Subject: Robot for our wafer sorting and inspection tools

We run our own 300 mm sorting and inspection tools, and our technicians repair them. We need an atmospheric wafer handling SCARA robot, about 150 a year. It is a premium product: a stopped tool costs us more than a good robot.

It serves 25-slot cassettes with a 10 mm pitch and process stations, with the wafer's centre up to 600 mm from the robot's axis. Stations are spread over 260°. The load ports lie within one 100° arc, and the robot must map their cassettes itself. We can set their height to suit. While it reaches, arm and wafer must stay in a lane 340 mm wide. It must turn with a wafer inside a 500 mm circle.

Payload is 1 kg. We need 762 mm/s in lift, 875°/s in rotation with the arm drawn in, and 2.2 m/s in reach. A wafer must return to its place within ±0.1 mm.

The body hangs through an opening in our deck, held from above by three M6 screws, equally spaced on a 259.1 mm circle, in a bay 320 mm across and 550 mm deep. The whole robot may weigh 28 kg. Our controller feeds it through one 56-way rack connector near the foot: 48 V for the motors, plus 24 V and 5 V, 370 W in all. House vacuum is 80 kPa below atmosphere.

This is cleanroom work, so nothing may shed or blow particles on to wafers, and a wafer's charge must drain to earth. If power fails, the load must not fall. Afterwards the arm may be inside a cassette, so it must know its turn and reach before it moves.

Our people must be able to adjust the arm's drives in place, and to take the arm off without pulling the body out of the tool.

# The design

**What the stations ask of the movements**

Twenty-five slots at 10 mm need 240 mm between the lowest and highest wafer, plus room to enter below one and lift it clear. I take 254 mm of lift. Rotation gets 290°.

A wafer of 300 mm is the widest thing in the lane, with 20 mm to spare on each side. The arm should therefore never be wider than its wafer. The payload at full stretch, 674 mm out, puts 9.81 × 0.674 = 6.6 N m on the column.

**An arm no wider than its wafer**

The wafer's centre stands 268 mm ahead of the wrist, so the wrist must reach at least 332 mm. Two equal links would each be 166 mm or more. With the hand over the axis, a 56 mm wide elbow then stands 166 + 28 = 194 mm to the side, against the lane's 170.

Three links of 101.6, 203.2 and 101.6 mm put one elbow on each side. The widest point is 101.6 + 35 = 137 mm. The price is one more joint and belt.

If link 1 stands at angle a to the radial line, the elbows turn by -2a and +2a and the wrist by -a. The wrist then stays on the line, at 406.4 cos a. Letting a run to 160° carries the hand back over the axis. Near 118° the wafer's far edge and the wrist's back both stand about 226 mm out, a 452 mm circle. An arm that stopped at 90° would sweep 418 mm in radius.

**Keeping the motors out of the arm**

A gearmotor of the size needed weighs 1.0 kg, as much as the payload, so none goes in the arm. Both sit on the lift carriage and turn two coaxial shafts. The outer column carries link 1; the hollow inner shaft carries the pulley that link 1's belt rolls round. Both turning together give rotation. The column alone gives reach.

The belts are AT3, 16 mm wide, with 76:38, 48:48 and 24:48 teeth, which make the ratios of 2, 1 and ½. Their grooves leave no gap. Two idlers on eccentric studs tension each belt and set the next link straight.

Each 100 W motor gives 0.32 N m through a 7:1 gearbox and a 27:108 belt: 0.32 × 28 × 0.9 = 8 N m, and over 23 N m at peak. Rotation at 875°/s takes 4,083 rpm of the motor's 5,000. Reach at 313°/s gives 5.46 × 406.4 = 2,220 mm/s at the wrist.

The gearbox's 3 arcmin of play, divided by four, would still move a stretched wafer 0.15 mm. An absolute ring encoder on each large pulley closes the loop behind that play. It also gives rotation and reach at power-on. Height is found at a limit switch once the arm is drawn in.

**A stiff column in a narrow drum**

The column is aluminium tube, 76.2 mm outside and 52 mm inside. Over its 309 mm above the bearings, the payload's 6.6 N m tilts the wafer by only 0.015 mm. Two 71814 angular-contact bearings, 86 mm apart, hold it, preloaded by a wave spring.

Links 2 and 3 are 29.5 mm deep to keep the stack low. Both elbows and the wrist turn on two 6803 bearings each, round a hollow stainless post.

**Lifting 14 kg and holding it**

Carriage, arm and payload are estimated at 13.9 kg, or 136 N. A toothed belt alone, on a 16 mm radius pulley, would need 2.2 N m to hold this, far above a small servo's 0.48. It would want a reducer.

A 16 mm ball screw of 10 mm lead, driven 18:22 by a 150 W servo, gives 0.48 × 1.22 × 628 × 0.9 = 330 N. At 762 mm/s the screw turns at 4,572 rpm and the motor at 5,588 of its 6,000. The motor's 0.48 N m brake holds 2.7 times the weight. Two 15 mm rails guide the carriage, and urethane buffers stand past both limit switches.

**A blade for a 10 mm slot**

The blade is 6.5 mm thick at the wrist and 4.5 mm from the wafer's near edge on, with tines of 3 mm. With pads 1 mm proud it fills 5.5 of the 9.2 mm between wafers. It stands on a boss and two hollow levelling screws, each with its clamp screw through the middle, so tightening bends nothing. Levelling takes out the arm's steady droop.

The mapping sensor looks out of the wrist's back. Folded to 160° it stands 408 mm from the axis, 42 mm short of a wafer's edge at a 600 mm station.

**Air, charge and lines**

Nothing rubs where the column leaves the drum: there is a 1.4 mm gap all round. The descending column displaces 0.00456 m² × 0.762 m/s = 12.5 m³/h. A fan rated at 30 m³/h draws the drum's air down and out of the base. Collars on the lids run in grooves of the next link as labyrinths.

Conductive pads, the blade and a core in the sensor's cable lead charge to earth. Lines reach the carriage in a rolling loop. Hose and sensor cable climb the inner shaft as a slack helix. At each elbow, which turns 320°, they coil as one ribbon in a closed cassette.

**Making 150 a year**

That volume doesn't carry casting tools for so many different pieces. Links, lids, carriage and wrist are milled from 6061-T6, so their pockets have cutter radii in the corners. Column, hubs and pulleys are turned, and the pulleys hobbed. Covers, flags and guides are cut from sheet by laser. Posts and inner shaft are stainless 303, as they carry threads and bearings at small diameters. Motors, bearings, belts, rails and screw are bought.

**Building and repairing it**

Uprights and rails go on the base first, then the lift drive, the carriage with its column, the harness, the flange and the arm from the shoulder outwards. Covers close last.

Link lids are screwed from below. With its screws out, a lid lifts off and swings round its joint, so belts are tensioned with the arm whole. To take the arm off, a technician opens link 1, slackens its belt, parts hose and cable at their couplings, removes the shoulder nut and the pulley with its clamping rings, flanges and key, and undoes six M4 screws.

**Check against the brief**

None of the changes asked for below is in the model that follows yet. The lift's brake, the vacuum valve and pads, elbow 2's bearings, the wrist belt, rotation's end pad, the way to the drum's belts and the buyer's answer on the load ports hold up its release.

- Reach: met, 674 mm for 600. Rotation: met, 290° for 260°.
- Cassette: met, with 14 mm over the 240. The sensor sits 8 mm above the wafer's plane, so the bottom slot should stand about 154 mm above the flange. That leaves 4 mm to lift the top wafer.
- Mapping: missed unless the load ports stand at one end of the 290°, where an arc of 110° can be mapped. Stations in the 70° between the two mappable arcs can be served but not mapped. Question to the buyer: do the load ports stand at such an end? If not, rotation must grow, to 360° at worst. Its end stop and limit flag, made for less than a turn, must then change, and so must its encoder, which can't tell one turn from the next.
- Lane and turning circle: met, 300 mm of 340 and 452 of 500.
- Speeds: each met by itself. Full rotation and full reach in the same sense would need 5,544 rpm of the reach motor, so I set the controller's limit for the sum at 1,070°/s, which takes 4,993. The lift needs 16 × 4,572 = 73,000 mm/min of its ball screw, which is ordered for 80,000.
- Payload: not shown yet. At elbow 2, payload, link and hand load each bearing with about 330 N, against a static rating near 0.9 kN. The belt's tension and the preload come on top, and have to be worked out. Peak lift force could multiply that by up to seven, so I set the controller's limit for lift acceleration with the arm stretched at 5 m/s²: 330 × (1 + 5 / 9.81) = 498 N. An emergency stop in that position remains a weak spot: its load must be calculated too, and larger bearings fitted if the sum passes the rating.
- ±0.1 mm, cleanliness and charge path: to be tested.
- Bay: met by the body, 286 mm of 320 across and about 490 of 550 deep. The controller's plug and cable must fit into the 39 mm in front of the connector, which is to be tested. M6 circle: met. Link 1 stops 16 mm above the flange, and a fall on the buffers takes about 12 of that. An M6 cap head is 6 mm high, so the three lie in counterbores 6.5 mm deep. Connector: met.
- Mass: met by estimate, 24.5 kg of 28.
- Power: motors and auxiliaries add up to about 365 W at their ratings; the mean draw with losses is to be tested. At full rating the losses would take it past 370 W, so I set the controller's cap on the motors' joint draw at 350 W, which leaves 20 W for the auxiliaries' 15.
- Vacuum: the pads hold with 3 × 78.5 × 0.08 = 19 N. At 875°/s, 76 mm off the axis, 1 kg pulls sideways with 18 N. That needs a friction coefficient of 18 / (19 + 9.8) = 0.63, too much for hard plastic, so the pads must grow. Grip and sensor switching at 80 kPa are to be tested.
- Power failure: missed, as the brake holds the load only through the belt. If that breaks, the carriage falls on its buffers, and link 1 on any hand beneath it. The brake must move to the ball screw, where 0.48 × 628 = 301 N is still 2.2 times the weight. Its room, and what trips it if the belt breaks under power, have to be worked out. The wafer may slide off as the arm runs down, unless the valve passes vacuum without current; its order must say so. Turn and reach are known at once.
- Adjusting the arm's drives in place: met for the three belts in the links, but missed for the two in the drum. They lie behind its covers, which can't come off in the bay. Their motor mounts need clamping and tensioning screws that a long key reaches through plugged holes in the top flange; its way past the carriage has to be worked out. Arm removal: met.
- Cost: not costed.

Two more weak spots remain. The wrist belt is estimated at 1,000 N if the hand is stalled at peak torque, above its 790 N rating. It must be wider, or the drives' peak torque lower. Rotation's end pad takes only a remnant of speed; the drive must do the braking. What a failed drive leaves is to be reckoned against the pad's 1.5 J, and the stop given more travel to suit, as a stiffer pad would overload link 1's belt.

design.py (build123d, millimetres) builds the pieces and their assembly, and ends with product, the parts list, where each made piece names the folder of its shop programs. Its other words: bodies: what moves as one, the first standing still; joins: how the copies of a body hold; joints: a tree, each at 0 in the pose drawn; couples: gears, screws, belts and cables; cables: drawn only; order: each copy with the way it comes from, and how far; show: about six seconds of the product at work; stands: false if it is held, hung or bolted down; mounted: what a wall, door or bench holds; yearly: how many are made in a year; spec: the ratings, loads, sizes and flows of such a product; drives: what moves each axis; tools: tool points with their payload; tolerances: datums, sizes and fits that matter, by piece. Part 1 of 4:

FILE: design.py
"""Three-link atmospheric wafer robot: lift (Z), rotation (T) and radial reach (R)."""
from functools import cache
from math import asin, atan2, cos, degrees, dist, pi, radians, sin, tan

from build123d import *


def polar(r, angle, centre=(0, 0)):
    return (centre[0] + r * cos(radians(angle)), centre[1] + r * sin(radians(angle)))


def circle_of(d, count, start=0, centre=(0, 0)):
    return [polar(d / 2, start + 360 * k / count, centre) for k in range(count)]


def both(*points):
    """The points and their mirror images in x."""
    return [(side * x, *rest) for side in (1, -1) for x, *rest in points]


def grid(xs, ys):
    return [(x, y) for x in xs for y in ys]


# ---- Pose and ranges
TURN, FOLD = 69, 51  # the hand's line from +x, and link 1's angle to that line
LIFT_RANGE = (-217, 37)
LIMIT_PAST = 1.5  # the limit switches trip this far past the lift's range
TURN_SPAN, TURN_MIDDLE = 290, 20  # stations from 55 to 165 and from -125 to -15 degrees can be both served and mapped
FOLD_MOST = 160  # folded back so far, the mapping sensor stands 408 from the axis

# ---- Screws (ISO metric coarse): pitch, clearance hole, counterbore
PITCH = {2: 0.4, 2.5: 0.45, 3: 0.5, 4: 0.7, 5: 0.8, 6: 1}
CLEAR = {2: 2.4, 2.5: 2.9, 3: 3.4, 4: 4.5, 5: 5.5, 6: 6.6}
RECESS = {2: 4.2, 3: 6, 4: 8, 5: 10, 6: 11}
SUNK_HEAD = 2.24  # ISO 10642: head diameter over thread diameter
LARGE_WASHER = (9, 3.2, 0.8)  # ISO 7093, M3: outside, bore, thickness
LEAD_IN = 0.4
EDGE_BREAK, BRUSHED_EDGE = 0.3, 0.2  # on cut edges that a hand or a cable meets: machined, and brushed on thin sheet
PRESS, RING_FIT = 0.02, 0.01  # how much under size the hole of a pressed pin is, and that of a pressed bearing
CLAMP_GAP = 0.3  # a cap that clamps a bearing stands this far off its housing

# ---- Ball bearings: bore, outside, width
B6803, B6804, B71814, B6000, B7001 = (17, 26, 5), (20, 32, 7), (70, 90, 10), (10, 26, 8), (12, 28, 8)

# ---- Timing belts by pitch: pitch line over the tips, groove width at its root, groove depth, backing
# AT3 teeth fill their grooves with no gap. The lift, which its weight loads one way, has an HTD 5M belt.
AT, HTD = 3, 5
BELT_FORM = {AT: (0.2, 1.5, 1, 0.8), HTD: (0.57, 3.2, 2.2, 1.7)}
AT_FLANK, BELT_W = 25, 16

# ---- Drum
DRUM_D, COVER_T, COVER_GAP = 248, 1.5, 0.3
BASE_T, SPIGOT_D, BASE_SPIGOT, FLANGE_SPIGOT = 10, 244.8, 2, 3
FLANGE_Z, FLANGE_D, FLANGE_T, FLANGE_HOLE, FLANGE_EDGE = 470, 286, 18, 79, 2.5
FRAME_Z = BASE_T + BASE_SPIGOT
FRAME_TOP = FLANGE_Z - FLANGE_SPIGOT
FRAME_H = FRAME_TOP - FRAME_Z
MOUNT_HOLES = circle_of(259.1, 3)
JACK_HOLES = [polar(131, 60), polar(136, 180), polar(131, 300)]
LOCATING_HOLES = circle_of(272, 2, 90)
PLATE_R, PLATE_ANGLES, PLATE_T = (76, 118), (55, 103), 1
PLATE_SCREWS = [polar(99.5, PLATE_ANGLES[0] + 2.5), polar(99.5, PLATE_ANGLES[1] - 2.5)]
SEAM_ANGLE, SEAM_GAP = -3.5, 0.4  # degrees
COVER_Z = BASE_T + COVER_GAP
COVER_H = FLANGE_Z - COVER_GAP - COVER_Z
COVER_SCREWS_Z = [30, 156.5, 283.5, 410]
COVER_HOLES_Z, COVER_HOLE_D = [143, 396], 4
VENT_D, VENT_Z, VENT_PLACES = 12, 57, 14
WINDOW_W, WINDOW_TOP = 67, 64
PORT_ANGLE, PORT_Z, PORT_R = -70, 5, 114
STRIP_BACK, STRIP_Y, STRIP_FOOT = 114, (-18, 7), (117.5, -8)
EARTH_POINT, MOTOR_ROOM = (56, -88), (44, 17.5)
SUMP_W, SUMP_R, SUMP_DEPTH = 16, 60, 3.5  # leaves the conduit 12 under it when the carriage meets the bottom buffers
INLET_ORIFICE = 0.4  # ahead of valve and sensor, which then reads -20 kPa with open pads and the full supply under a wafer
FAN, FAN_SIZE, FAN_SCREWS, FAN_SLOTS = (82, 0), (60, 15), grid((-25, 25), (-25, 25)), (21.5, 48, 11)  # slots: radius, span, width

# ---- Connector panel
PANEL_Y, PANEL_T, HOOD_T, HOOD_H = -104, 8, 2, 12.5
PANEL_W, PANEL_H = WINDOW_W + 2 * HOOD_T, WINDOW_TOP + HOOD_T - FRAME_Z
CONNECTOR_Z, CONNECTOR_SCREWS = 23.5, both((29.25, 0))
BLANK_Z, BLANK_SIZE, BLANK_SCREWS = 48, (64, 20, 1.5), grid((-28, 28), (-5.5, 5.5))
PANEL_FEET = both((29.5, PANEL_Y + PANEL_T / 2))

# ---- Frame
UPRIGHT = [(84, 69), (84, 87), (75, 96), (54, 96), (54, 72)]
UPRIGHT_SCREW, UPRIGHT_FOOT_SCREW, UPRIGHT_DOWEL, UPRIGHT_CLOCK = (72, 88), (60, 90), (60, 79), (79, 76)
RAIL_W, RAIL_FLOAT = 15, 0.3  # the right rail lies against its shoulder; the left one is run in to it, and then tightened
RAIL_X, RAIL_Y, RAIL_Z, RAIL_L = 68, 72, 76, 390  # MGN15 rail
RAIL_HOLES = [15 + 40 * k for k in range(10)]
BLOCK_H, BLOCK_HOLES, BLOCK_THREAD = 16, grid((-12.5, 12.5), (-10, 10)), 4  # MGN15C block
PILLAR, PILLAR_W = (55, -63), 16
# The bottom buffers have 11.5 of free stroke: an overrun at full speed takes 6 of it, and a drop from the top with no belt 9.
BOTTOM_BUFFER_D, BOTTOM_BUFFER_H = 16, 25
TOP_BUFFER_D, TOP_BUFFER_H, BUFFER_INSERT = 15, 15, 6  # the upper rail blocks pass beside these
TOP_BUFFERS, BUFFER_POSTS = both((60, 48)), both((74, 48))
SPACER_POST_L, STUD_L = 55, 10

# ---- Harness guide, board, valve
GUIDE_Y, GUIDE_T, GUIDE_Z, GUIDE_H, GUIDE_LEG = -90, 2, 60, 155, 33
GUIDE_W = 2 * PILLAR[0] - PILLAR_W
GUIDE_SCREWS_Z = (125, 200)
BOARD_Z, BOARD_SIZE, BOARD_HOLES, STANDOFF = 120, (80, 56, 1.6), grid((-35, 35), (-23, 23)), 8
VALVE, SWITCH, VALVE_HOLES = (19, 175), (-18, 175), grid((0,), (-10, 10))
LOOP_R, LOOP_LAYER, LOOP_Z, CLAMP_Z = 35, 5, 178, 206  # two flat packs of four lines, rolling at 7.5 diameters or more
CLAMP_SIZE, CLAMP_WAYS, CLAMP_RECESS = (27, 12, 26), (6.5, 11.5, 16.5, 21.5), 5
CLAMP_WALL, CLAMP_SCREWS = 1.5, grid((-9, -16), (0,))  # from the packs' middle

# ---- Z drive
SCREW, Z_MOTOR, SCREW_LEAD = (24, 85), (-26, 85), 10
Z_BLOCK_H, Z_STEP, Z_BELT_ROOM, Z_TEETH = 43, 23, 24, (18, 22)
Z_BLOCK_SCREWS, Z_BLOCK_DOWELS = both((48, 64), (48, 103)), both((49, 80))
Z_BLOCK_SIDE = [(53, 55), (53, 108), (32, 117)]
Z_MOUNT_SIDE, Z_MOUNT_T, Z_MOUNT_SCREWS, MOUNT_TRAVEL = [(21, -21), (21, 31), (4, 31), (-21, 21)], 8, [(12, 25), (-12, -25)], 3
CAP_D, CAP_T, CAP_SCREWS = 42, 4, circle_of(35, 4, 45)
NUT_SCREWS = circle_of(38, 4, 45)
MOTOR_SCREWS, MOTOR_PILOT = circle_of(46, 2, 45), 30  # 40 mm servo flange
CAP_Z = FRAME_Z + Z_BLOCK_H + CLAMP_GAP
Z_BEARINGS_Z = CAP_Z - 2 * B7001[2]
Z_PULLEY_Z, Z_FACE, Z_HUB, Z_KEY = 17, 11, (18, 6), (3, 14)
Z_SET_SCREW, Z_KEY_Z, Z_NOTCH = Z_FACE + 3.5, 26.5, (6, 40, 16.5)

# ---- Carriage
CARRIAGE_Z, CARRIAGE_H, CARRIAGE_LIP, DECK_T, BOSS_D, LIP_D = 312, 100, 4, 14, 104, 84
WALL_Y, WALL_W = (43.5, RAIL_Y - BLOCK_H), 168
DECK_FRONT = -60
DECK_SIDE = [(38, DECK_FRONT), (46, -52.5), (104, -35), (104, 35), (WALL_W / 2, WALL_Y[0]), (WALL_W / 2, WALL_Y[1])]
DECK_EAR = [(46, WALL_Y[1]), (46, 108), (32, 116), (12, 116), (-2, 108), (-2, WALL_Y[1])]
BLOCKS_Z, BLOCK_W = (31, 84), 32
DATUM_PINS = grid((RAIL_X - BLOCK_W / 2 - 2,), BLOCKS_Z)  # the right rail's blocks lie against them
RETAINER_T, RETAINER_SCREWS = 4, circle_of(97, 6)
# If a shock lifts the column, its spring goes solid before R's encoder ring meets the read head.
PRELOAD_SPRING = (76, 70.4, 3.4)  # outside, bore, fitted height: 480 N under the lower inner ring, 130 N more or less a millimetre
GEAR_X, GEAR_RATIO, GEAR_W, GEAR_L = 86.4, 7, 42, 58
GEAR_PILOT, GEAR_SHAFT, GEAR_KEY, GEAR_SCREWS = 35, 13, (5, 14), circle_of(50, 4, 45)
MOUNT_SIZE, MOUNT_SCREWS, T_DROP = (48, 70, 6), grid((-12, 12), (-28.5, 28.5)), 21
PINION_TEETH, WHEEL_TEETH, WHEEL_W = 27, 108, 17
DECK_ANGLE, CONDUIT_R, LEAD_HOLE = -39, 66, (57, 31)
DECK_HOLE = polar(CONDUIT_R, DECK_ANGLE)
CONDUIT, CONDUIT_BEND, CONDUIT_Z, CONDUIT_END = (10, 1), 20, 245.5, 14

# ---- Stops, flags and sensors
# T's limit switch trips 1 degree past the range. Braking at its peak torque from full speed, with the arm drawn in, T stands
# 20 degrees past it, short of the pad at 21; with more reach or load the controller turns T slower, for the same run-out.
# The pad takes what is left, 1.5 J before the belt in link 1 reaches its rated pull.
T_LIMIT_PAST = 1
T_STOP_R, T_STOP_ANGLE, R_STOP_R, R_STOP_ANGLE = 42, -TURN_MIDDLE, 38, 90
T_STOP_PIN, T_STOP_SUNK, R_STOP_PIN, R_STOP_SUNK = (8, 26), 14, (8, 26), 12
SLEEVE_D, SLEEVE_L, STOP_SLOT_DEPTH = 12, 13, 12
STOP_PAD, STOP_PAD_X, NOSE_WALL, NOSE_H = (18, 12, 10), -T_STOP_R, (2.5, 7), 12.5
BRIDGE_T, BRIDGE_POSTS = 8, [polar(68, 138), polar(68, -138)]
NOSE_SIZE = [side + 2 * wall for side, wall in zip(STOP_PAD, NOSE_WALL)]
BRIDGE_SIDE = [(-18, 18), (-44, 51.5), (-57, 51.5), (-73, 12)]
SENSOR_HOLES, SENSOR_R, T_SENSOR_ANGLE = grid((13,), (-6, 6)), 54, 180
FLAG_R, FLAG_SPAN, FLAG_T, FLAG_HOLES = (35, 59), 360 - TURN_SPAN - 2 * T_LIMIT_PAST, 1, [polar(43, -22), polar(43, 22)]
# An absolute ring encoder on each of the two large pulleys. They give T and R at power-on with no move, and the drives close
# their position loops on them, behind the gearboxes' play. Z then finds its limit switch with the arm drawn in.
T_RING, R_RING, HEAD_H = (60, 36, 2), (100, 76, 3), 5  # outside, bore, height; each head reads across a gap of 1
T_HEAD, T_HEAD_SCREWS, T_HEAD_LEAD, T_HEAD_RECESS = ((-30, -18), 28), grid((-24,), (-11, 11)), (-24, 3.5), 3.5  # from, to; width
R_HEAD, R_HEAD_SCREWS, R_HEAD_ANGLE = ((42.5, 64), 20), grid((59,), (-6, 6)), 52
Z_FLAG_X, Z_FLAG_SCREWS = -71.5, [(-64, -40), (-64, -30)]
Z_FLAG_FOOT, Z_FLAG_W, Z_FLAG_H, Z_FLAG_BLADE = 12, 20, 13, (11, 10)
Z_FLAG_TOP = CARRIAGE_Z + DECK_T + Z_FLAG_H
LIMITS_Z = (Z_FLAG_TOP - Z_FLAG_BLADE[1] + LIFT_RANGE[0] - LIMIT_PAST, Z_FLAG_TOP + LIFT_RANGE[1] + LIMIT_PAST)

# ---- Column and inner shaft
COLUMN_D, ARM_Z = 76.2, 721
COLUMN_Z, COLUMN_BORE, COLUMN_PILOT, COLUMN_SOCKET = CARRIAGE_Z + CARRIAGE_LIP - PRELOAD_SPRING[2], 52, 54, 2
COLUMN_L = ARM_Z + COLUMN_SOCKET - COLUMN_Z
COLUMN_CIRCLE, COLUMN_CLOCK = 61, 30
COLUMN_SCREWS, COLUMN_DOWEL = circle_of(COLUMN_CIRCLE, 6), polar(COLUMN_CIRCLE / 2, COLUMN_CLOCK)
R_WHEEL_Z, T_WHEEL_Z = 286, 265
SHAFT_Z, SHAFT_L, SHAFT_D, SHAFT_BORE, SHAFT_THREAD = 255, 509, 23, 12, 9  # the threads run on under the cone rings, so that the nuts can draw them tight
SHAFT_KEY, SHAFT_KEYS_Z = (4, 10), (20.5, 489.5)  # DIN 6885: width, length
SHAFT_RING, COLUMN_RING_D, SHAFT_SPRING = 4, R_RING[1], (31.5, 26.5, 2.5)
KEEPER_SCREWS = circle_of(38, 3, 30)  # their washers keep the shaft's lower bearing up in the column's pulley

# ---- Cone clamping rings: bore, outside, length of the pair, and of one ring
# Each nut drives a slit pair into its pulley, which then grips without play; the keys only clock the pulleys.
# The KM4 nuts at 55 N m (15 kN) make a grip of 48 N m, against T's peak of 23. The coil trays at 13 N m (6 kN) make one of 14 N m,
# against 6 at the elbows.
SHAFT_CONES, POST_CONES = (20, 25, 6.3, 5.3), (13, 16, 4.5, 3.7)
CONE_PROUD = 0.5  # the shaft's pairs stand so far out of their pulleys
CONE_SEAT = SHAFT_CONES[2] - CONE_PROUD

# ---- Links, from the shoulder out
LINK_L = (101.6, 203.2, 101.6)
LINK_R = ((42.5, 35), (28, 28), (28, 28))
LINK_H = (57, 29.5, 29.5)
LINK_GAP = 1.5
LINK_FLOOR, LINK_WALL, LID_T = (13, 5, 5), 3, (6, 3.5, 3.5)
LID_SCREWS = (grid((38,), (-34.8, 34.8)) + grid((84,), (-31.3, 31.3)),
              grid((31, 95, 161), (24.4,)) + grid((49, 116, 183), (-24.4,)), grid((53, 80), (24.4,)) + grid((42, 80), (-24.4,)))
LID_SCREW = ((3, 30, 4.5), (2, 20, 2.8), (2, 20, 2.8))  # thread, length, and how far it goes in
LID_PILLAR_R, LID_BOSS_D, LID_BOSS_H, LID_DISH = (4.2, 3.4, 3.4), (6, 4.5, 4.5), 1.3, 2.3
LID_COLLAR, COLLAR_GAP = (47, 2.5), 0.5  # runs in a groove of the next link, as a labyrinth
CORNER_R = (5.5, 3.5, 3.5)
ARM_TEETH = ((76, 38), (48, 48), (24, 48))  # inner and outer pulley
TOOTH_FACE, TOOTH_Z, PIVOT_Z = 16.6, (5, 1.2, 1.2), 5  # heights over the link's floor
SHOULDER_FLANGE, ELBOW_FLANGE = (76, 1), (48.6, 0.5)
IDLERS = ([(60, -20.5), (60, 20.5)], [(153.2, -12.2), (50, 12.2)], [(67, -11.8), (39, 11.8)])  # one on each span
IDLER_BORE, IDLER_D, IDLER_L, IDLER_FOOT, IDLER_PADS = 10, 22, 19, 15, (3.5, 0, 0)
WELL_R, WELL_W = (39, 22), 20
STUD_THROW, STUD_PILOT, STUD_HEAD, STUD_THREAD = 1.5, (6.5, 2), 1.7, 11.5
HUB_D, HUB_HEAD, HUB_PILOT, HUB_CIRCLE, HUB_RECESS = 43, 10, (30, 2), 37, 1.8
HUB_SCREWS, HUB_DOWEL = circle_of(HUB_CIRCLE, 4, 45), (HUB_CIRCLE / 2, 0)
POST_FLANGE, POST_BORE, POST_SEAT, POST_THREAD, POST_SPIGOT = (34, 4), 8, POST_CONES[0], 12, 2
POST_SCREWS, POST_DOWEL, HOSE_SLOT = circle_of(27, 4, 45), (13.5, 0), 7
POST_KEY, POST_KEY_Z, POST_NUT, POST_PITCH, WRIST_WASHER = (2, 8), 5, 4, 1, 3
TRAY_SEAT, TRAY_THREAD = 13.7, (3, 8.5)  # the top of the cone rings over the link's underside; from there to the thread's two ends
TRAY_GAP = 0.7  # the tray's free travel, over its pulley and down the post's thread, as it draws the cone rings tight
RING_SHOULDER = 19.8  # bears on the inner ring of a 6803 alone

# ---- Hose and cable in the arm
# Along each elbow's coil the polyurethane hose is welded to the cable's jacket, as one ribbon 2 thick and 3.5 high. It stands on edge
# in a closed cassette (tray, rim and lid, 4.2 high), where its 343 mm take 480 degrees between core and rim, for the elbow's 320.
ARM_HOSE, ARM_CABLE, ARM_BEND = 2, 1.5, 6
TRAY_T, TRAY_CORE, TRAY_FLATS, TRAY_SPIGOT = 0.6, (21.5, 3.6), 19, 17
COIL_TURNS, LEAD_OUT = 3.05, (4.1, 4.3)  # at mid-range; the centre of the bend that leads out of the core
LEAD_OUT_LIP = 0.4  # rounds the core where the ribbon leaves it
RIM_T, RIM_WEB, RIM_END, RIM_PLAY, RIM_GATE = 2, 1.6, 20, 0.2, ARM_HOSE + 0.3
DROP_X, CLIP_Z, PLUG_CLIP_X, PLUG_Z = 31, 15, 66, 3
CLIP_SIZE, PLUG_D, PLUG_L, PLUG_Y = (8, 8, 3.6), 5, (16, 12), (2.8, -2.8)

# ---- Hand
WRIST_R, WRIST_H, WRIST_LID_T = 33.5, 29.5, 3
NOSE_X, TONGUE_W, BLADE_T, NOSE_LAND = (40, 85), 57, 6.5, 0.5
WRIST_LID_END, WRIST_SCREWS = 39, grid((5,), (-30.5, 30.5))
SLOT_SIZE, SLOT_Z = (31, 8), 16
WRIST_ROOM_R, WRIST_FLOOR, FRONT_SHELF, REAR_SHELF = 27, 5, (18, 13.5), (-17.5, 11)
MAPPER_SCREWS, WRIST_EARTH = grid((-20.5,), (-8, 8)), (24, 20)
# The blade stands on three points, a boss and two hollow levelling screws. A clamp screw runs through the middle of each,
# so tightening bends nothing. The port lies beside the boss, where levelling changes the O-ring's squeeze by 0.07 at most.
BLADE_PIVOT, PIVOT_D, BED_GAP = (34, 0), 8, 0.5
BLADE_PORT, PORT_PAD, SEAL_GROOVE, CHANNEL_KNEE = (34, -13), (10.5, 0.15), (4.1, 8.1, 1), 56  # pad: diameter, gap
ROOT_X, ROOT_W, LEVEL_X, BLADE_DOWELS = 28.5, 44, 64, grid((46,), (-17.5, 17.5))
LEVEL_SCREWS, LEVEL_SCREW, LEVEL_RECESS = grid((LEVEL_X,), (-15, 15)), (6, 0.5, 4), (10, 2.5)  # thread, pitch, length
FORK_X, FORK_R, TINE_W, FLARE_X, TIP_X = 300, 64, 26, (130, 205), 345
TAPER_X, BLADE_STEPS = 98, ((118, 4.5), (280, 3))  # from there on, so thick
PADS, PAD_D, PAD_SINK, PAD_RISE = [(222, 0), (333, -FORK_R), (333, FORK_R)], 12, 0.5, 1
CHANNEL_W, CHANNEL_ROOF, STRIP_W, STRIP_T = 4, 1.2, 9, 0.5
WAFER_X, WAFER_D, WAFER_T = 268, 300, 0.775  # SEMI M1

UP, DOWN, FRONT, BACK, RIGHT, LEFT = (0, 0, 1), (0, 0, -1), (0, -1, 0), (0, 1, 0), (1, 0, 0), (-1, 0, 0)
HANGING = (Align.CENTER, Align.CENTER, Align.MAX)
STANDING = (Align.CENTER, Align.CENTER, Align.MIN)


# ======== Places on faces, and the features that pieces share

def above(z, points=((0, 0),)):
    return [Pos(x, y, z) for x, y in points]


def below(z, points=((0, 0),)):
    return [Pos(x, y, z) * Rot(180, 0, 0) for x, y in points]


def facing(normal, points):
    return [Plane(origin=p, z_dir=normal).location for p in points]


def moved(points, by=(0, 0), angle=0):
    c, s = cos(radians(angle)), sin(radians(angle))
    return [(by[0] + c * x - s * y, by[1] + s * x + c * y) for x, y in points]


def drilled(places, d, depth):
    with Locations(*places):
        Cylinder(d / 2, depth, align=HANGING, mode=Mode.SUBTRACT)


def raised(places, d, height):
    with Locations(*places):
        Cylinder(d / 2, height, align=STANDING)


def tapped(places, size, depth, run_out=3):
    """A blind thread, drilled some pitches deeper."""
    drilled(places, size, depth)
    drilled(places, size - PITCH[size], depth + run_out * PITCH[size])


def counterbored(places, size, depth, recess):
    drilled(places, CLEAR[size], depth)
    drilled(places, RECESS[size], recess)


def coned(places, d, depth):
    """A 90 degree countersink or lead-in, d across at the face."""
    with Locations(*places):
        Cone(d / 2 - depth, d / 2, depth, align=HANGING, mode=Mode.SUBTRACT)


def countersunk(places, size, depth):
    drilled(places, CLEAR[size], depth)
    coned(places, SUNK_HEAD * size, (SUNK_HEAD * size - CLEAR[size]) / 2)


def seat(places, d, depth):
    drilled(places, d, depth)
    coned(places, d + 2 * LEAD_IN, LEAD_IN)


def clocking_slot(point, angle, d, z, depth):
    """Takes the free end of a dowel; it points at the pilot, so that it sets the angle alone."""
    with BuildSketch(Plane.XY.offset(z)) as slot:
        with Locations(point):
            SlotOverall(d + 1, d, rotation=angle)
    extrude(slot.sketch, depth, mode=Mode.SUBTRACT)


def curved_slot(r, middle, span, width, z, depth, centre=(0, 0)):
    with BuildSketch(Plane.XY.offset(z)) as slot:
        with BuildLine(mode=Mode.PRIVATE):
            arc = CenterArc(centre, r, middle - span / 2, span)
        SlotArc(arc, width)
    extrude(slot.sketch, depth, dir=UP, mode=Mode.SUBTRACT)


def annular_groove(inside, outside, depth, at=(0, 0, 0)):
    with BuildSketch(Plane(at)) as groove:
        Circle(outside / 2)
        Circle(inside / 2, mode=Mode.SUBTRACT)
    extrude(groove.sketch, depth, mode=Mode.SUBTRACT)


def chamfered(profile):
    """Corners (diameter, z) or (diameter, z, chamfer) as points (radius, z)."""
    corners, points = [Vector(p[0] / 2, p[1]) for p in profile], []
    for k, p in enumerate(profile):
        sides = (corners[k - 1], corners[(k + 1) % len(profile)]) if len(p) > 2 else ()
        points += [corners[k] + (q - corners[k]).normalized() * p[2] for q in sides] or [corners[k]]
    return [(p.X, p.Y) for p in points]


def turned(profile, rounded=(), radius=0):
    with BuildSketch(Plane.XZ) as half:
        Polygon(*chamfered(profile), align=None)
        if rounded:
            fillet(corners_at(half, chamfered(rounded)), radius)
    revolve(half.sketch, Axis.Z)


def ring_profile(outside, bore, height, edge=LEAD_IN):
    return [(bore, 0, edge), (outside, 0, edge), (outside, height, edge), (bore, height, edge)]


def corners_at(sketch, points):
    return [min(sketch.vertices(), key=lambda v: dist((v.X, v.Y), p)) for p in points]


def sector(radii, angles, corner=0):
    with BuildSketch() as shape:
        with BuildLine():
            inner, outer = (CenterArc((0, 0), r, angles[0], angles[1] - angles[0]) for r in radii)
            Line(inner @ 0, outer @ 0)
            Line(inner @ 1, outer @ 1)
        make_face()
        if corner:
            fillet(shape.vertices(), corner)
    return shape.sketch


def tip_r(teeth, pitch=AT):
    return teeth * pitch / (2 * pi) - BELT_FORM[pitch][0]


def tooth(pitch, over=0):
    """A belt's tooth, and its groove: the belt's land lies on x = 0, and the tooth points to -x."""
    _, width, depth, _ = BELT_FORM[pitch]
    with BuildSketch() as shape:
        if pitch == AT:
            foot = width / 2 + (depth + over) * tan(radians(AT_FLANK))
            Polygon((-depth, -width / 2), (over, -foot), (over, foot), (-depth, width / 2), align=None)
        else:
            with Locations((over, 0)):
                SlotOverall(2 * (depth + over), width)
                Rectangle(2 * depth, width, align=(Align.MIN, Align.CENTER), mode=Mode.SUBTRACT)
    return shape.sketch


def toothed(teeth, z, face, pitch=AT):
    """Cuts a timing pulley's grooves; one lies on +x, in line with the keyway or dowel."""
    with BuildSketch(Plane.XY.offset(z)) as grooves:
        with PolarLocations(tip_r(teeth, pitch), teeth):
            add(tooth(pitch, 0.2))
    extrude(grooves.sketch, face, mode=Mode.SUBTRACT)


def key_depth(width):
    """DIN 6885: how deep a square key lies in its shaft, and how far its groove reaches into the hub."""
    return {2: (1.2, 1), 3: (1.8, 1.4), 4: (2.5, 1.8), 5: (3, 2.3)}[width]


def hub_keyway(bore, width, z, length):
    with Locations((0, 0, z)):
        Box(bore / 2 + key_depth(width)[1], width, length, align=(Align.MIN, Align.CENTER, Align.MIN), mode=Mode.SUBTRACT)


def shaft_keyway(d, key, z):
    with BuildSketch(Plane.YZ.offset(d / 2 - key_depth(key[0])[0])) as slot:
        with Locations((0, z)):
            SlotOverall(key[1], key[0], rotation=90)
    extrude(slot.sketch, key[0], mode=Mode.SUBTRACT)


# ======== Drum

BASE = [(0, 0), (DRUM_D, 0, 0.5), (DRUM_D, BASE_T, EDGE_BREAK), (SPIGOT_D, BASE_T), (SPIGOT_D, FRAME_Z, LEAD_IN), (0, FRAME_Z)]
FOOT_SCREWS = both(UPRIGHT_SCREW, UPRIGHT_FOOT_SCREW, PILLAR)
STRIP_FEET = [STRIP_FOOT, *moved([STRIP_FOOT], angle=180)]
CLOCK_ANGLE = degrees(atan2(UPRIGHT_CLOCK[1] - UPRIGHT_DOWEL[1], UPRIGHT_CLOCK[0] - UPRIGHT_DOWEL[0]))


@cache
def make_base():
    with BuildPart() as base:
        turned(BASE)
        counterbored(below(0, FOOT_SCREWS), 6, FRAME_Z, 6.5)
        counterbored(below(0, Z_BLOCK_SCREWS), 4, FRAME_Z, 5)
        counterbored(below(0, PANEL_FEET + STRIP_FEET), 3, FRAME_Z, 5)
        drilled(above(FRAME_Z, both(UPRIGHT_DOWEL)), 5 - PRESS, FRAME_Z)
        for point, angle in zip(both(UPRIGHT_CLOCK), (CLOCK_ANGLE, -CLOCK_ANGLE)):
            clocking_slot(point, angle, 5, 0, FRAME_Z)
        drilled(above(FRAME_Z, Z_BLOCK_DOWELS), 4 - PRESS, FRAME_Z)
        drilled(above(FRAME_Z, BUFFER_POSTS), 6, FRAME_Z)
        drilled(above(FRAME_Z, [EARTH_POINT]), 4, FRAME_Z)  # left bare
        drilled(above(FRAME_Z, moved(FAN_SCREWS, FAN)), 4, FRAME_Z)
        for k in range(4):  # the fan's outlet
            curved_slot(FAN_SLOTS[0], 90 * k, *FAN_SLOTS[1:], 0, FRAME_Z, FAN)
        with BuildSketch(Plane.XY.offset(FRAME_Z)) as sump:  # under the conduit and the leads
            for angle in (DECK_ANGLE, T_SENSOR_ANGLE):
                SlotCenterPoint(polar(SUMP_R / 2, angle), (0, 0), SUMP_W)
        extrude(sump.sketch, SUMP_DEPTH, dir=DOWN, mode=Mode.SUBTRACT)
        # vacuum port: in at the rim, up to a barb
        tapped(facing((*polar(1, PORT_ANGLE), 0), [(*polar(DRUM_D / 2 + 1, PORT_ANGLE), PORT_Z)]), 3, 6, run_out=14)
        tapped(above(FRAME_Z, [polar(PORT_R, PORT_ANGLE)]), 3, 4.5, run_out=5)
    return base.part


FLANGE_RIM = [(FLANGE_D, 0), (FLANGE_D, FLANGE_T)]
FLANGE = [(FLANGE_HOLE, -FLANGE_SPIGOT, 1), (SPIGOT_D, -FLANGE_SPIGOT, LEAD_IN), (SPIGOT_D, 0), *FLANGE_RIM, (FLANGE_HOLE, FLANGE_T, 0.5)]


@cache
def make_top_flange():
    through = FLANGE_T + FLANGE_SPIGOT
    with BuildPart() as flange:
        turned(FLANGE, FLANGE_RIM, FLANGE_EDGE)
        counterbored(above(FLANGE_T, MOUNT_HOLES), 6, FLANGE_T, 6.5)  # link 1 comes within 4 of the flange in a fall
        drilled(above(FLANGE_T, JACK_HOLES + LOCATING_HOLES), 4, FLANGE_T)
        counterbored(above(FLANGE_T, both(UPRIGHT_SCREW)), 6, through, 6.5)
        counterbored(above(FLANGE_T, both(PILLAR)), 6, through, 12)
        countersunk(above(FLANGE_T, TOP_BUFFERS), 4, through)
        with BuildSketch(Plane.XY.offset(FLANGE_T)):
            add(sector(PLATE_R, PLATE_ANGLES, 6))
        extrude(amount=-PLATE_T, mode=Mode.SUBTRACT)
        tapped(above(FLANGE_T - PLATE_T, PLATE_SCREWS), 2.5, 6.5)
        seat(below(-FLANGE_SPIGOT, [SCREW]), B6000[1], B6000[2] + 1)
        drilled(below(-FLANGE_SPIGOT, both(UPRIGHT_DOWEL)), 5, 10)
        drilled(below(-FLANGE_SPIGOT, [(-GEAR_X, 0)]), *MOTOR_ROOM)  # takes the R motor's encoder at the top of the lift
    return flange.part


@cache
def make_name_plate():
    with BuildPart() as plate:
        with BuildSketch():
            add(sector(PLATE_R, PLATE_ANGLES, 6))
            offset(amount=-0.3)
            with Locations(*PLATE_SCREWS):
                Circle(CLEAR[2.5] / 2, mode=Mode.SUBTRACT)
        extrude(amount=PLATE_T)
    return plate.part


# A cover is half a turn; drawn as the rear one, with its screws on +x.
COVER_ANGLES = (SEAM_ANGLE + SEAM_GAP / 2, SEAM_ANGLE + 180 - SEAM_GAP / 2)
VENT_ANGLES = [90 + 360 * k / VENT_PLACES for k in range(-3, 4)]
WINDOW_HALF = degrees(asin(WINDOW_W / DRUM_D))


def cover(window):
    outside = DRUM_D / 2
    with BuildPart() as shell:
        with BuildSketch(Plane.XZ.rotated((0, 0, COVER_ANGLES[0]))) as section:
            with Locations((outside, 0)):
                Rectangle(COVER_T, COVER_H, align=(Align.MAX, Align.MIN))
        revolve(section.sketch, Axis.Z, COVER_ANGLES[1] - COVER_ANGLES[0])
        for angle in VENT_ANGLES:
            if not (window and angle == 90):
                drilled(facing((*polar(1, angle), 0), [(*polar(outside + 1, angle), VENT_Z - COVER_Z)]), VENT_D, 4)
        drilled(facing(RIGHT, [(outside + 1, 0, z - COVER_Z) for z in COVER_SCREWS_Z]), CLEAR[3], 4)
        drilled(facing(RIGHT, [(outside + 1, 0, z - COVER_Z) for z in COVER_HOLES_Z]), COVER_HOLE_D, 4)
        if window:
            extrude(sector((outside - 5, outside + 5), (90 - WINDOW_HALF, 90 + WINDOW_HALF)), WINDOW_TOP - COVER_Z, dir=UP, mode=Mode.SUBTRACT)
        chamfer([edge for skin in shell.faces().sort_by(SortBy.AREA)[-2:] for edge in skin.edges()], BRUSHED_EDGE)
    return shell.part


@cache
def make_front_cover():
    return cover(window=True)


@cache
def make_rear_cover():
    return cover(window=False)


STRIP_R = DRUM_D / 2 - COVER_T - 0.15  # room for the adhesive


@cache
def make_seam_strip():
    """Bonded under one cover's edge; takes the other cover's screws."""
    with BuildPart() as strip:
        with BuildSketch():
            Circle(STRIP_R)
            with Locations((STRIP_BACK, STRIP_Y[0])):
                Rectangle(20, STRIP_Y[1] - STRIP_Y[0], align=Align.MIN, mode=Mode.INTERSECT)
        extrude(amount=FRAME_H - COVER_GAP)
        drilled(facing(RIGHT, [(STRIP_R + 1, 0, z - FRAME_Z) for z in COVER_SCREWS_Z]), 3, 10)
        drilled(facing(RIGHT, [(STRIP_R + 1, 0, z - FRAME_Z) for z in COVER_HOLES_Z]), COVER_HOLE_D, 10)
        tapped(below(0, [STRIP_FOOT]), 3, 7)
    return strip.part


@cache
def make_connector_panel():
    """Its face lies on z = 0, its foot on y = 0."""
    connector, blank = (0, CONNECTOR_Z - FRAME_Z), (0, BLANK_Z - FRAME_Z)
    with BuildPart() as panel:
        with BuildSketch():
            Rectangle(PANEL_W, PANEL_H, align=(Align.CENTER, Align.MIN))
            with Locations(connector, blank):
                RectangleRounded(49, 16, 3.5, mode=Mode.SUBTRACT)
        extrude(amount=-PANEL_T)
        with BuildSketch() as hood:  # closes the gap to the cover
            Rectangle(PANEL_W, PANEL_H, align=(Align.CENTER, Align.MIN))
            Rectangle(WINDOW_W, PANEL_H - HOOD_T, align=(Align.CENTER, Align.MIN), mode=Mode.SUBTRACT)
            fillet(hood.vertices().group_by(Axis.Y)[1], 3.5)
        extrude(amount=HOOD_H)
        drilled(above(0, moved(CONNECTOR_SCREWS, connector)), 3, PANEL_T)
        drilled(above(0, moved(BLANK_SCREWS, blank)), 2.5, PANEL_T)
        tapped(facing(FRONT, [(x, 0, -PANEL_T / 2) for x, _ in PANEL_FEET]), 3, 6)
    return panel.part


@cache
def make_blanking_plate():
    with BuildPart() as plate:
        with BuildSketch():
            RectangleRounded(*BLANK_SIZE[:2], 2)
            with Locations(*BLANK_SCREWS):
                Circle(CLEAR[2.5] / 2, mode=Mode.SUBTRACT)
        extrude(amount=BLANK_SIZE[2])
    return plate.part


# ======== Frame

def upright(play):
    """Two dowels in its foot set the rail's seat square."""
    shoulder = RAIL_X + RAIL_W / 2 + play
    with BuildPart() as bar:
        with BuildSketch():
            Polygon(*UPRIGHT, (shoulder, RAIL_Y), (shoulder, UPRIGHT[0][1]), align=None)
        extrude(amount=FRAME_H)
        tapped(facing(FRONT, [(RAIL_X, RAIL_Y, RAIL_Z - FRAME_Z + z) for z in RAIL_HOLES]), 3, 7.5)
        tapped(above(FRAME_H, [UPRIGHT_SCREW]) + below(0, [UPRIGHT_SCREW, UPRIGHT_FOOT_SCREW]), 6, 13)
        drilled(above(FRAME_H, [UPRIGHT_DOWEL]) + below(0, [UPRIGHT_CLOCK]), 5 - PRESS, 9)
        drilled(below(0, [UPRIGHT_DOWEL]), 5, 9)
    return bar.part


@cache
def make_right_upright():
    return upright(0)


@cache
def make_left_upright():
    with BuildPart() as bar:
        add(upright(RAIL_FLOAT))
        mirror(about=Plane.YZ, mode=Mode.REPLACE)
    return bar.part


@cache
def make_pillar():
    side = PILLAR_W / 2
    with BuildPart() as pillar:
        Box(PILLAR_W, PILLAR_W, FRAME_H, align=STANDING)
        tapped(above(FRAME_H) + below(0), 6, 13)
        drilled(facing(LEFT, [(-side, 0, z - FRAME_Z) for z in GUIDE_SCREWS_Z]), CLEAR[3], PILLAR_W)
        tapped(facing(LEFT, [(-side, 0, z - FRAME_Z + v) for z in LIMITS_Z for _, v in SENSOR_HOLES]), 3, 7.5)
    return pillar.part


# Holes in the guide's web, as (x, height over the floor)
VALVE_SCREWS = moved(VALVE_HOLES, VALVE) + moved(VALVE_HOLES, SWITCH)
GUIDE_STANDOFFS, CLAMP_NUTS = moved(BOARD_HOLES, (0, BOARD_Z)) + VALVE_SCREWS, moved(CLAMP_SCREWS, (-LOOP_R, CLAMP_Z), 180)
CLINCH_D = 4.2  # for self-clinching M3 nuts and standoffs


@cache
def make_harness_guide():
    """A trough for the rolling loop; board, valve and vacuum sensor stand off its front, so that no screw reaches in."""
    with BuildPart() as guide:
        with BuildSketch() as section:
            Rectangle(GUIDE_W, GUIDE_LEG, align=(Align.CENTER, Align.MIN))
            with Locations((0, GUIDE_T)):
                Rectangle(GUIDE_W - 2 * GUIDE_T, GUIDE_LEG, align=(Align.CENTER, Align.MIN), mode=Mode.SUBTRACT)
            fillet(section.vertices().group_by(Axis.Y)[1], GUIDE_T)
            fillet(section.vertices().group_by(Axis.Y)[0], 2 * GUIDE_T)
        extrude(amount=GUIDE_H)
        drilled(facing(FRONT, [(x, 0, z - GUIDE_Z) for x, z in GUIDE_STANDOFFS + CLAMP_NUTS]), CLINCH_D, GUIDE_T)
        drilled(facing(RIGHT, [(GUIDE_W / 2, PILLAR[1] - GUIDE_Y, z - GUIDE_Z) for z in GUIDE_SCREWS_Z]), CLINCH_D, GUIDE_W)
    return guide.part


# Plugs on the board
PLUGS = {"controller": (0, -21), "brake": (-24, -21), "fan": (34.5, 10.5), "Z low": (-34.5, -8), "Z high": (-34.5, 8), "vacuum": (-23, 22), "T limit": (-11, 22), "mapper": (24, 22), "valve": (12, 22)}


@cache
def make_distribution_board():
    with BuildPart() as board:
        with BuildSketch():
            Rectangle(*BOARD_SIZE[:2])
            with Locations(*BOARD_HOLES):
                Circle(1.6, mode=Mode.SUBTRACT)
        extrude(amount=BOARD_SIZE[2])
    return board.part


# ======== Z drive

@cache
def make_z_drive_block():
    middle, span = ((SCREW[0] + Z_MOTOR[0]) / 2, SCREW[1]), SCREW[0] - Z_MOTOR[0]
    with BuildPart() as block:
        with BuildSketch():
            Polygon(*Z_BLOCK_SIDE, *[(-x, y) for x, y in reversed(Z_BLOCK_SIDE)], align=None)
            Circle(63, mode=Mode.SUBTRACT)  # clears T's flag
        extrude(amount=Z_BLOCK_H)
        with Locations((Z_MOTOR[0] + 23, SCREW[1], Z_STEP)):
            Box(60, 80, Z_BLOCK_H, align=(Align.MAX, Align.CENTER, Align.MIN), mode=Mode.SUBTRACT)
        with BuildSketch():  # the belt's room, open to the rear cover
            with Locations(middle):
                SlotCenterToCenter(span, 38)
            with Locations(SCREW):
                Circle(21.5)
                Rectangle(32, 40, align=(Align.CENTER, Align.MIN))
        extrude(amount=Z_BELT_ROOM, mode=Mode.SUBTRACT)
        seat(above(Z_BLOCK_H, [SCREW]), B7001[1], 2 * B7001[2] - CLAMP_GAP)
        drilled(above(Z_BLOCK_H, [SCREW]), 24, Z_BLOCK_H)
        with Locations((*Z_MOTOR, Z_NOTCH[2])):  # a key's way to the motor pulley's set screw
            Box(*Z_NOTCH[:2], Z_STEP, align=(Align.CENTER, Align.MIN, Align.MIN), mode=Mode.SUBTRACT)
        tapped(above(Z_STEP, moved(Z_MOUNT_SCREWS, Z_MOTOR)), 4, 9.5)
        tapped(above(Z_BLOCK_H, moved(CAP_SCREWS, SCREW)), 3, 7.5)
        tapped(below(0, Z_BLOCK_SCREWS), 4, 10.5)
        drilled(below(0, Z_BLOCK_DOWELS[:1]), 4, 8)
        clocking_slot(Z_BLOCK_DOWELS[1], 0, 4, 0, 8)
    return block.part


@cache
def make_z_motor_mount():
    """The slots set the belt's tension."""
    with BuildPart() as mount:
        with BuildSketch() as plan:
            Polygon(*Z_MOUNT_SIDE, *moved(Z_MOUNT_SIDE[1:-1], angle=180), align=None)
            fillet(plan.vertices(), 3)
            with Locations(*Z_MOUNT_SCREWS):
                SlotCenterToCenter(MOUNT_TRAVEL, CLEAR[4], mode=Mode.SUBTRACT)
        extrude(amount=Z_MOUNT_T)
        seat(above(Z_MOUNT_T), MOTOR_PILOT, Z_MOUNT_T)
        drilled(above(Z_MOUNT_T, MOTOR_SCREWS), 4, Z_MOUNT_T)
    return mount.part


CAP = ring_profile(CAP_D, 24, CAP_T)


@cache
def make_bearing_cap():
    with BuildPart() as cap:
        turned(CAP)
        drilled(above(CAP_T, CAP_SCREWS), CLEAR[3], CAP_T)
    return cap.part


# ======== Carriage

BLOCK_SCREWS = [(x + u, z + v) for x in (RAIL_X, -RAIL_X) for z in BLOCKS_Z for u, v in BLOCK_HOLES]
T_SENSOR_SCREWS = moved(SENSOR_HOLES, polar(SENSOR_R, T_SENSOR_ANGLE), T_SENSOR_ANGLE)
DECK_SCREWS = both(*moved(MOUNT_SCREWS, (GEAR_X, 0)))


@cache
def make_carriage():
    with BuildPart() as carriage:
        with BuildSketch() as deck:
            Polygon(*DECK_SIDE, *DECK_EAR, *[(-x, y) for x, y in reversed(DECK_SIDE)], align=None)
            fillet(corners_at(deck, [DECK_EAR[0], DECK_EAR[-1], *both(DECK_SIDE[4])]), 5.5)
            with Locations(*both((GEAR_X + 6, 0))):
                RectangleRounded(60, GEAR_W + 2, 5.5, mode=Mode.SUBTRACT)  # room for the gearboxes
        extrude(amount=DECK_T)
        with BuildSketch(Plane.XY.offset(DECK_T)) as tower:
            Circle(BOSS_D / 2)
            with Locations((0, WALL_Y[0])):
                Rectangle(WALL_W, WALL_Y[1] - WALL_Y[0], align=(Align.CENTER, Align.MIN))
            fillet(corners_at(tower, both((BOSS_D / 4, WALL_Y[0]))), 10.5)
        extrude(amount=CARRIAGE_H - DECK_T)
        seat(above(CARRIAGE_H), B71814[1], CARRIAGE_H - CARRIAGE_LIP)
        drilled(below(0), LIP_D, CARRIAGE_LIP)
        tapped(above(CARRIAGE_H, RETAINER_SCREWS), 3, 7.5)
        drilled(facing(BACK, [(x, WALL_Y[1], z) for x, z in BLOCK_SCREWS]), CLEAR[3], WALL_Y[1] - WALL_Y[0])
        drilled(facing(BACK, [(x, WALL_Y[1], z) for x, z in DATUM_PINS]), 4 - PRESS, 9)
        drilled(below(0, [SCREW]), 29, DECK_T)  # the ball nut finds its place, and is then tightened
        drilled(below(0, moved(NUT_SCREWS, SCREW)), 5, DECK_T)
        drilled(below(0, DECK_SCREWS), 4, DECK_T)
        tapped(below(0, BRIDGE_POSTS[:1]), 6, STUD_L + 1.5, run_out=1.5)
        drilled(below(0, BRIDGE_POSTS[1:]), 6, DECK_T)
        tapped(below(0, moved(R_HEAD_SCREWS, angle=R_HEAD_ANGLE)), 3, 7.5)
        drilled(below(0, Z_FLAG_SCREWS), 3, DECK_T)
        drilled(below(0, [DECK_HOLE]), CONDUIT[0] + 0.1, DECK_T)
        drilled(below(0, [LEAD_HOLE]), 8.5, DECK_T)
        coned(below(0, [LEAD_HOLE]), 10.5, 1)  # spares the lead
        tapped(facing(FRONT, [(x, DECK_FRONT, z) for x, z in moved(CLAMP_SCREWS, (LOOP_R, DECK_T / 2))]), 3, 6)
    return carriage.part


RETAINER_Z = CARRIAGE_H + CLAMP_GAP
SPACER_L = RETAINER_Z - CARRIAGE_LIP - 2 * B71814[2]
SPACER = ring_profile(B71814[1] - 0.2, LIP_D, SPACER_L)
RETAINER = ring_profile(BOSS_D, LIP_D, RETAINER_T)


@cache
def make_bearing_spacer():
    """Between the outer rings, which the retainer clamps. The lower inner ring slides, so the spring alone sets the preload."""
    with BuildPart() as spacer:
        turned(SPACER)
    return spacer.part


@cache
def make_bearing_retainer():
    with BuildPart() as retainer:
        turned(RETAINER)
        drilled(above(RETAINER_T, RETAINER_SCREWS), CLEAR[3], RETAINER_T)
    return retainer.part


def motor_mount(drop):
    """The gearbox stands on z = 0; the slots set the belt's tension."""
    thick = MOUNT_SIZE[2]
    with BuildPart() as mount:
        with BuildSketch(Plane.XY.offset(-thick)):
            RectangleRounded(*MOUNT_SIZE[:2], 5)
            with Locations(*MOUNT_SCREWS):
                SlotCenterToCenter(MOUNT_TRAVEL, CLEAR[4], mode=Mode.SUBTRACT)
        extrude(amount=thick + drop)
        if drop:
            Box(MOUNT_SIZE[0], GEAR_W + 2, drop, align=STANDING, mode=Mode.SUBTRACT)
        seat(above(0), GEAR_PILOT, thick)
        countersunk(below(-thick, GEAR_SCREWS), 4, thick)
    return mount.part


@cache
def make_r_motor_mount():
    return motor_mount(0)


@cache
def make_t_motor_mount():
    return motor_mount(T_DROP)


STOP_PAD_Z = NOSE_H - STOP_PAD[2]

@cache
def make_stop_bridge():
    """Hangs under the pulleys. The pad in its nose stops T at both ends, and it carries T's limit switch and read head."""
    with BuildPart() as bridge:
        with BuildSketch() as plan:
            Polygon(*BRIDGE_SIDE, *[(x, -y) for x, y in reversed(BRIDGE_SIDE)], align=None)
            fillet(plan.vertices(), 5)
        extrude(amount=NOSE_H)
        with BuildSketch(Plane.XY.offset(BRIDGE_T)):
            Circle(100)
            with Locations((STOP_PAD_X, 0)):
                Rectangle(*NOSE_SIZE, mode=Mode.SUBTRACT)
        extrude(amount=NOSE_H, mode=Mode.SUBTRACT)
        with BuildSketch(Plane.XY.offset(STOP_PAD_Z)):
            with Locations((STOP_PAD_X, 0)):
                RectangleRounded(*STOP_PAD[:2], 3.5)
        extrude(amount=NOSE_H, mode=Mode.SUBTRACT)
        curved_slot(T_STOP_R, 180, 140, T_STOP_PIN[0] + 1.5, STOP_PAD_Z, NOSE_H)
        drilled(above(BRIDGE_T, BRIDGE_POSTS), CLEAR[6], BRIDGE_T)
        drilled(above(BRIDGE_T, T_SENSOR_SCREWS), 3, BRIDGE_T)
        counterbored(below(0, T_HEAD_SCREWS), 3, BRIDGE_T, T_HEAD_RECESS)
        drilled(above(BRIDGE_T, [T_HEAD_LEAD]), 5.5, BRIDGE_T)
    return bridge.part


CONDUIT_TOP = CARRIAGE_Z + DECK_T


@cache
def make_conduit():
    """Takes the hose and three leads from the deck, past belts and flag, to under the inner shaft."""
    outside, wall = CONDUIT
    with BuildPart() as tube:
        with BuildLine(Plane.XZ) as path:
            FilletPolyline((CONDUIT_R, CONDUIT_TOP - CONDUIT_Z), (CONDUIT_R, 0), (CONDUIT_END, 0), radius=CONDUIT_BEND)
        with BuildSketch(Plane((CONDUIT_R, 0, CONDUIT_TOP - CONDUIT_Z))):
            Circle(outside / 2)
            Circle(outside / 2 - wall, mode=Mode.SUBTRACT)
        sweep(path=path.line)
    return tube.part


@cache
def make_t_flag():
    """It darkens the limit switch beyond both ends of T's range; the stop pin stands in its middle."""
    with BuildPart() as flag:
        with BuildSketch():
            add(sector(FLAG_R, (-FLAG_SPAN / 2, FLAG_SPAN / 2), 1))
            with Locations(*FLAG_HOLES):
                Circle(CLEAR[3] / 2, mode=Mode.SUBTRACT)
            with Locations((T_STOP_R, 0)):
                Circle(T_STOP_PIN[0] / 2 + 0.4, mode=Mode.SUBTRACT)
        extrude(amount=FLAG_T)
    return flag.part


Z_FLAG_Y = (Z_FLAG_SCREWS[0][1] + Z_FLAG_SCREWS[1][1]) / 2
Z_FLAG_HOLES = moved(Z_FLAG_SCREWS, (-Z_FLAG_X, -Z_FLAG_Y))


@cache
def make_z_flag():
    t = FLAG_T
    with BuildPart() as flag:
        with BuildSketch(Plane.XZ) as section:
            Polygon((0, 0), (Z_FLAG_FOOT, 0), (Z_FLAG_FOOT, t), (t, t), (t, Z_FLAG_H), (0, Z_FLAG_H), align=None)
            fillet(corners_at(section, [(t, t)]), t)
            fillet(corners_at(section, [(0, 0)]), 2 * t)
        extrude(amount=Z_FLAG_W / 2, both=True)
        with Locations((0, -Z_FLAG_W / 2, Z_FLAG_H)):
            Box(t, *Z_FLAG_BLADE, align=(Align.MIN, Align.MAX, Align.MAX))
        drilled(above(t, Z_FLAG_HOLES), CLEAR[3], t)
    return flag.part


# ======== Column and inner shaft

COLUMN_JOURNAL = CARRIAGE_Z + RETAINER_Z - COLUMN_Z
SLIDING_JOURNAL = B71814[0] - RING_FIT  # the lower inner ring follows its spring on it
COLUMN_RELIEF = [(SLIDING_JOURNAL, 16), (B71814[0] - 0.4, 17), (B71814[0] - 0.4, COLUMN_JOURNAL - 13), (B71814[0], COLUMN_JOURNAL - 12)]
COLUMN = [(COLUMN_PILOT, 0, LEAD_IN), (SLIDING_JOURNAL, 0, 1), *COLUMN_RELIEF, (B71814[0], COLUMN_JOURNAL), (COLUMN_D, COLUMN_JOURNAL), (COLUMN_D, COLUMN_L, LEAD_IN), (COLUMN_BORE, COLUMN_L), (COLUMN_BORE, 4), (COLUMN_PILOT, 4)]


@cache
def make_column():
    with BuildPart() as column:
        turned(COLUMN)
        tapped(above(COLUMN_L, COLUMN_SCREWS) + below(0, COLUMN_SCREWS), 4, 11)
        drilled(above(COLUMN_L, [COLUMN_DOWEL]) + below(0, [COLUMN_DOWEL]), 4 - PRESS, 7)
    return column.part


SHOULDER_BEARING_Z = ARM_Z + LINK_FLOOR[0] - B6804[2]
SHAFT_BODY = (R_WHEEL_Z + B6804[2] - SHAFT_Z, SHOULDER_BEARING_Z - SHAFT_Z)
SHAFT = [(SHAFT_BORE, 0, 1), (B6804[0], 0, 0.7), (B6804[0], SHAFT_BODY[0]), (SHAFT_D, SHAFT_BODY[0]), (SHAFT_D, SHAFT_BODY[1]), (B6804[0], SHAFT_BODY[1]), (B6804[0], SHAFT_L, 0.7), (SHAFT_BORE, SHAFT_L, 1)]


@cache
def make_inner_shaft():
    """M20 x 1 at both ends."""
    with BuildPart() as shaft:
        turned(SHAFT)
        for z in SHAFT_KEYS_Z:
            shaft_keyway(B6804[0], SHAFT_KEY, z)
    return shaft.part


WHEEL_D, WHEEL_HUB = 2 * tip_r(WHEEL_TEETH), COLUMN_Z - R_WHEEL_Z
COLUMN_PULLEY = [(B6804[1] - RING_FIT, 0, LEAD_IN), (WHEEL_D, 0), (WHEEL_D, WHEEL_W), (COLUMN_RING_D, WHEEL_W), (COLUMN_RING_D, WHEEL_HUB, 0.2), (COLUMN_PILOT - 0.02, WHEEL_HUB), (COLUMN_PILOT - 0.02, WHEEL_HUB + 3, LEAD_IN), (28, WHEEL_HUB + 3), (28, B6804[2]), (B6804[1] - RING_FIT, B6804[2])]
SHAFT_PULLEY = [(SHAFT_CONES[1], -T_RING[2], 0.3), (T_RING[1], -T_RING[2], 0.3), (T_RING[1], 0), (WHEEL_D, 0), (WHEEL_D, WHEEL_W), (B6804[0], WHEEL_W, LEAD_IN),
                (B6804[0], CONE_SEAT - T_RING[2]), (SHAFT_CONES[1], CONE_SEAT - T_RING[2])]


@cache
def make_column_pulley():
    """It seats on the column's end, and its hub carries the bearings' preload spring and R's encoder ring."""
    with BuildPart() as pulley:
        turned(COLUMN_PULLEY)
        toothed(WHEEL_TEETH, 0, WHEEL_W)
        counterbored(below(0, COLUMN_SCREWS), 4, WHEEL_HUB, 4.5)
        tapped(below(0, KEEPER_SCREWS), 3, 8)
        clocking_slot(COLUMN_DOWEL, COLUMN_CLOCK, 4, WHEEL_HUB, -7)
        drilled(below(0, [polar(R_STOP_R, R_STOP_ANGLE)]), R_STOP_PIN[0] - PRESS, R_STOP_SUNK + 1)
    return pulley.part


@cache
def make_shaft_pulley():
    """The column's stop pin runs in its slot, and its own meets the stop bridge."""
    with BuildPart() as pulley:
        turned(SHAFT_PULLEY)
        toothed(WHEEL_TEETH, 0, WHEEL_W)
        hub_keyway(B6804[0], SHAFT_KEY[0], 0, WHEEL_W)
        curved_slot(R_STOP_R, R_STOP_ANGLE + FOLD_MOST / 2, FOLD_MOST + 2, SLEEVE_D + 2, WHEEL_W, -STOP_SLOT_DEPTH)
        drilled(below(0, [polar(T_STOP_R, T_STOP_ANGLE)]), T_STOP_PIN[0] - PRESS, WHEEL_W)
        tapped(below(0, moved(FLAG_HOLES, angle=T_STOP_ANGLE)), 3, 8)
    return pulley.part


# ======== Links

def link_outline(k, inset=0):
    near, far = (r - inset for r in LINK_R[k])
    lean = degrees(asin((near - far) / LINK_L[k]))
    end = (LINK_L[k], 0)
    with BuildSketch() as outline:
        with BuildLine():
            root = CenterArc((0, 0), near, 90 - lean, 180 + 2 * lean)
            tip = CenterArc(end, far, lean - 90, 180 - 2 * lean)
            Line(root @ 1, tip @ 0)
            Line(tip @ 1, root @ 0)
        make_face()
    return outline.sketch


def link_room(k):
    """The hollow, less the pillars for the lid's screws."""
    with BuildSketch() as room:
        add(link_outline(k, LINK_WALL))
        with Locations(*LID_SCREWS[k]):
            Circle(LID_PILLAR_R[k], mode=Mode.SUBTRACT)
        ends = [(v.X, v.Y) for v in link_outline(k, LINK_WALL).vertices()]
        on_wall = link_outline(k, LINK_WALL).wire()
        fillet([v for v in room.vertices() if on_wall.distance_to(v) < 0.001 and min(dist((v.X, v.Y), p) for p in ends) > 1 and 0 < v.X < LINK_L[k]], CORNER_R[k])
    return room.sketch


def link_well():
    """Link 1's floor steps down round both joints, and between its idlers for the plugs."""
    with BuildSketch() as well:
        Circle(WELL_R[0])
        Rectangle(LINK_L[0], WELL_W, align=(Align.MIN, Align.CENTER))
        with Locations((LINK_L[0], 0)):
            Circle(WELL_R[1])
    return well.sketch


def pad_top(k):
    return LINK_FLOOR[k] + IDLER_PADS[k]


def stud_holes(k):
    return moved(IDLERS[k], (-STUD_THROW, 0))


def link_rim(k):
    return LINK_H[k] - LID_T[k]


def lid_screw_seat(k):
    _, length, inside = LID_SCREW[k]
    return link_rim(k) - LID_BOSS_H + inside - length


def hose_way(k):
    """A groove in the floor, under the belt and into the post; hose and cable are taped into it."""
    end = (LINK_L[k] - 3, 0)
    with BuildSketch() as way:
        with BuildLine(mode=Mode.PRIVATE) as path:
            if k:
                FilletPolyline((DROP_X, LINK_WALL - LINK_R[k][0] + HOSE_SLOT / 2 + 0.2), (DROP_X, 0), end, radius=7)
            else:
                Line((PLUG_CLIP_X + 14, 0), end)
        SlotArc(path.wire(), HOSE_SLOT)
    return way.sketch


def rim_outline(k, play=0):
    """The coil rim's outside or, with its play, the rebate that it lies in."""
    r = LINK_R[k][0] - LINK_WALL + RIM_WEB + play
    with BuildSketch() as outline:
        Circle(r)
        Rectangle(RIM_END + play, 2 * r, align=(Align.MIN, Align.CENTER))
        fillet([v for v in outline.vertices() if v.X > RIM_END - 1 and abs(v.Y) > r - 1], CORNER_R[k])
    return outline.sketch


RIM_REBATE = RIM_T + 0.1
COLLAR_GROOVE = (HUB_D, LID_COLLAR[0] + 2 * COLLAR_GAP, LID_COLLAR[1] + 0.1)
HUB_OPENING = 24


def hub_holes(floor):
    """What takes the hub under a link or the wrist: pilot bore, dowel slot, screw holes and the labyrinth's groove."""
    seat(below(0), HUB_PILOT[0], HUB_PILOT[1] + 0.3)
    drilled(below(0), HUB_OPENING, floor)
    clocking_slot(HUB_DOWEL, 0, 3, 0, floor)
    counterbored(above(floor, HUB_SCREWS), 3, floor, HUB_RECESS)
    annular_groove(*COLLAR_GROOVE)
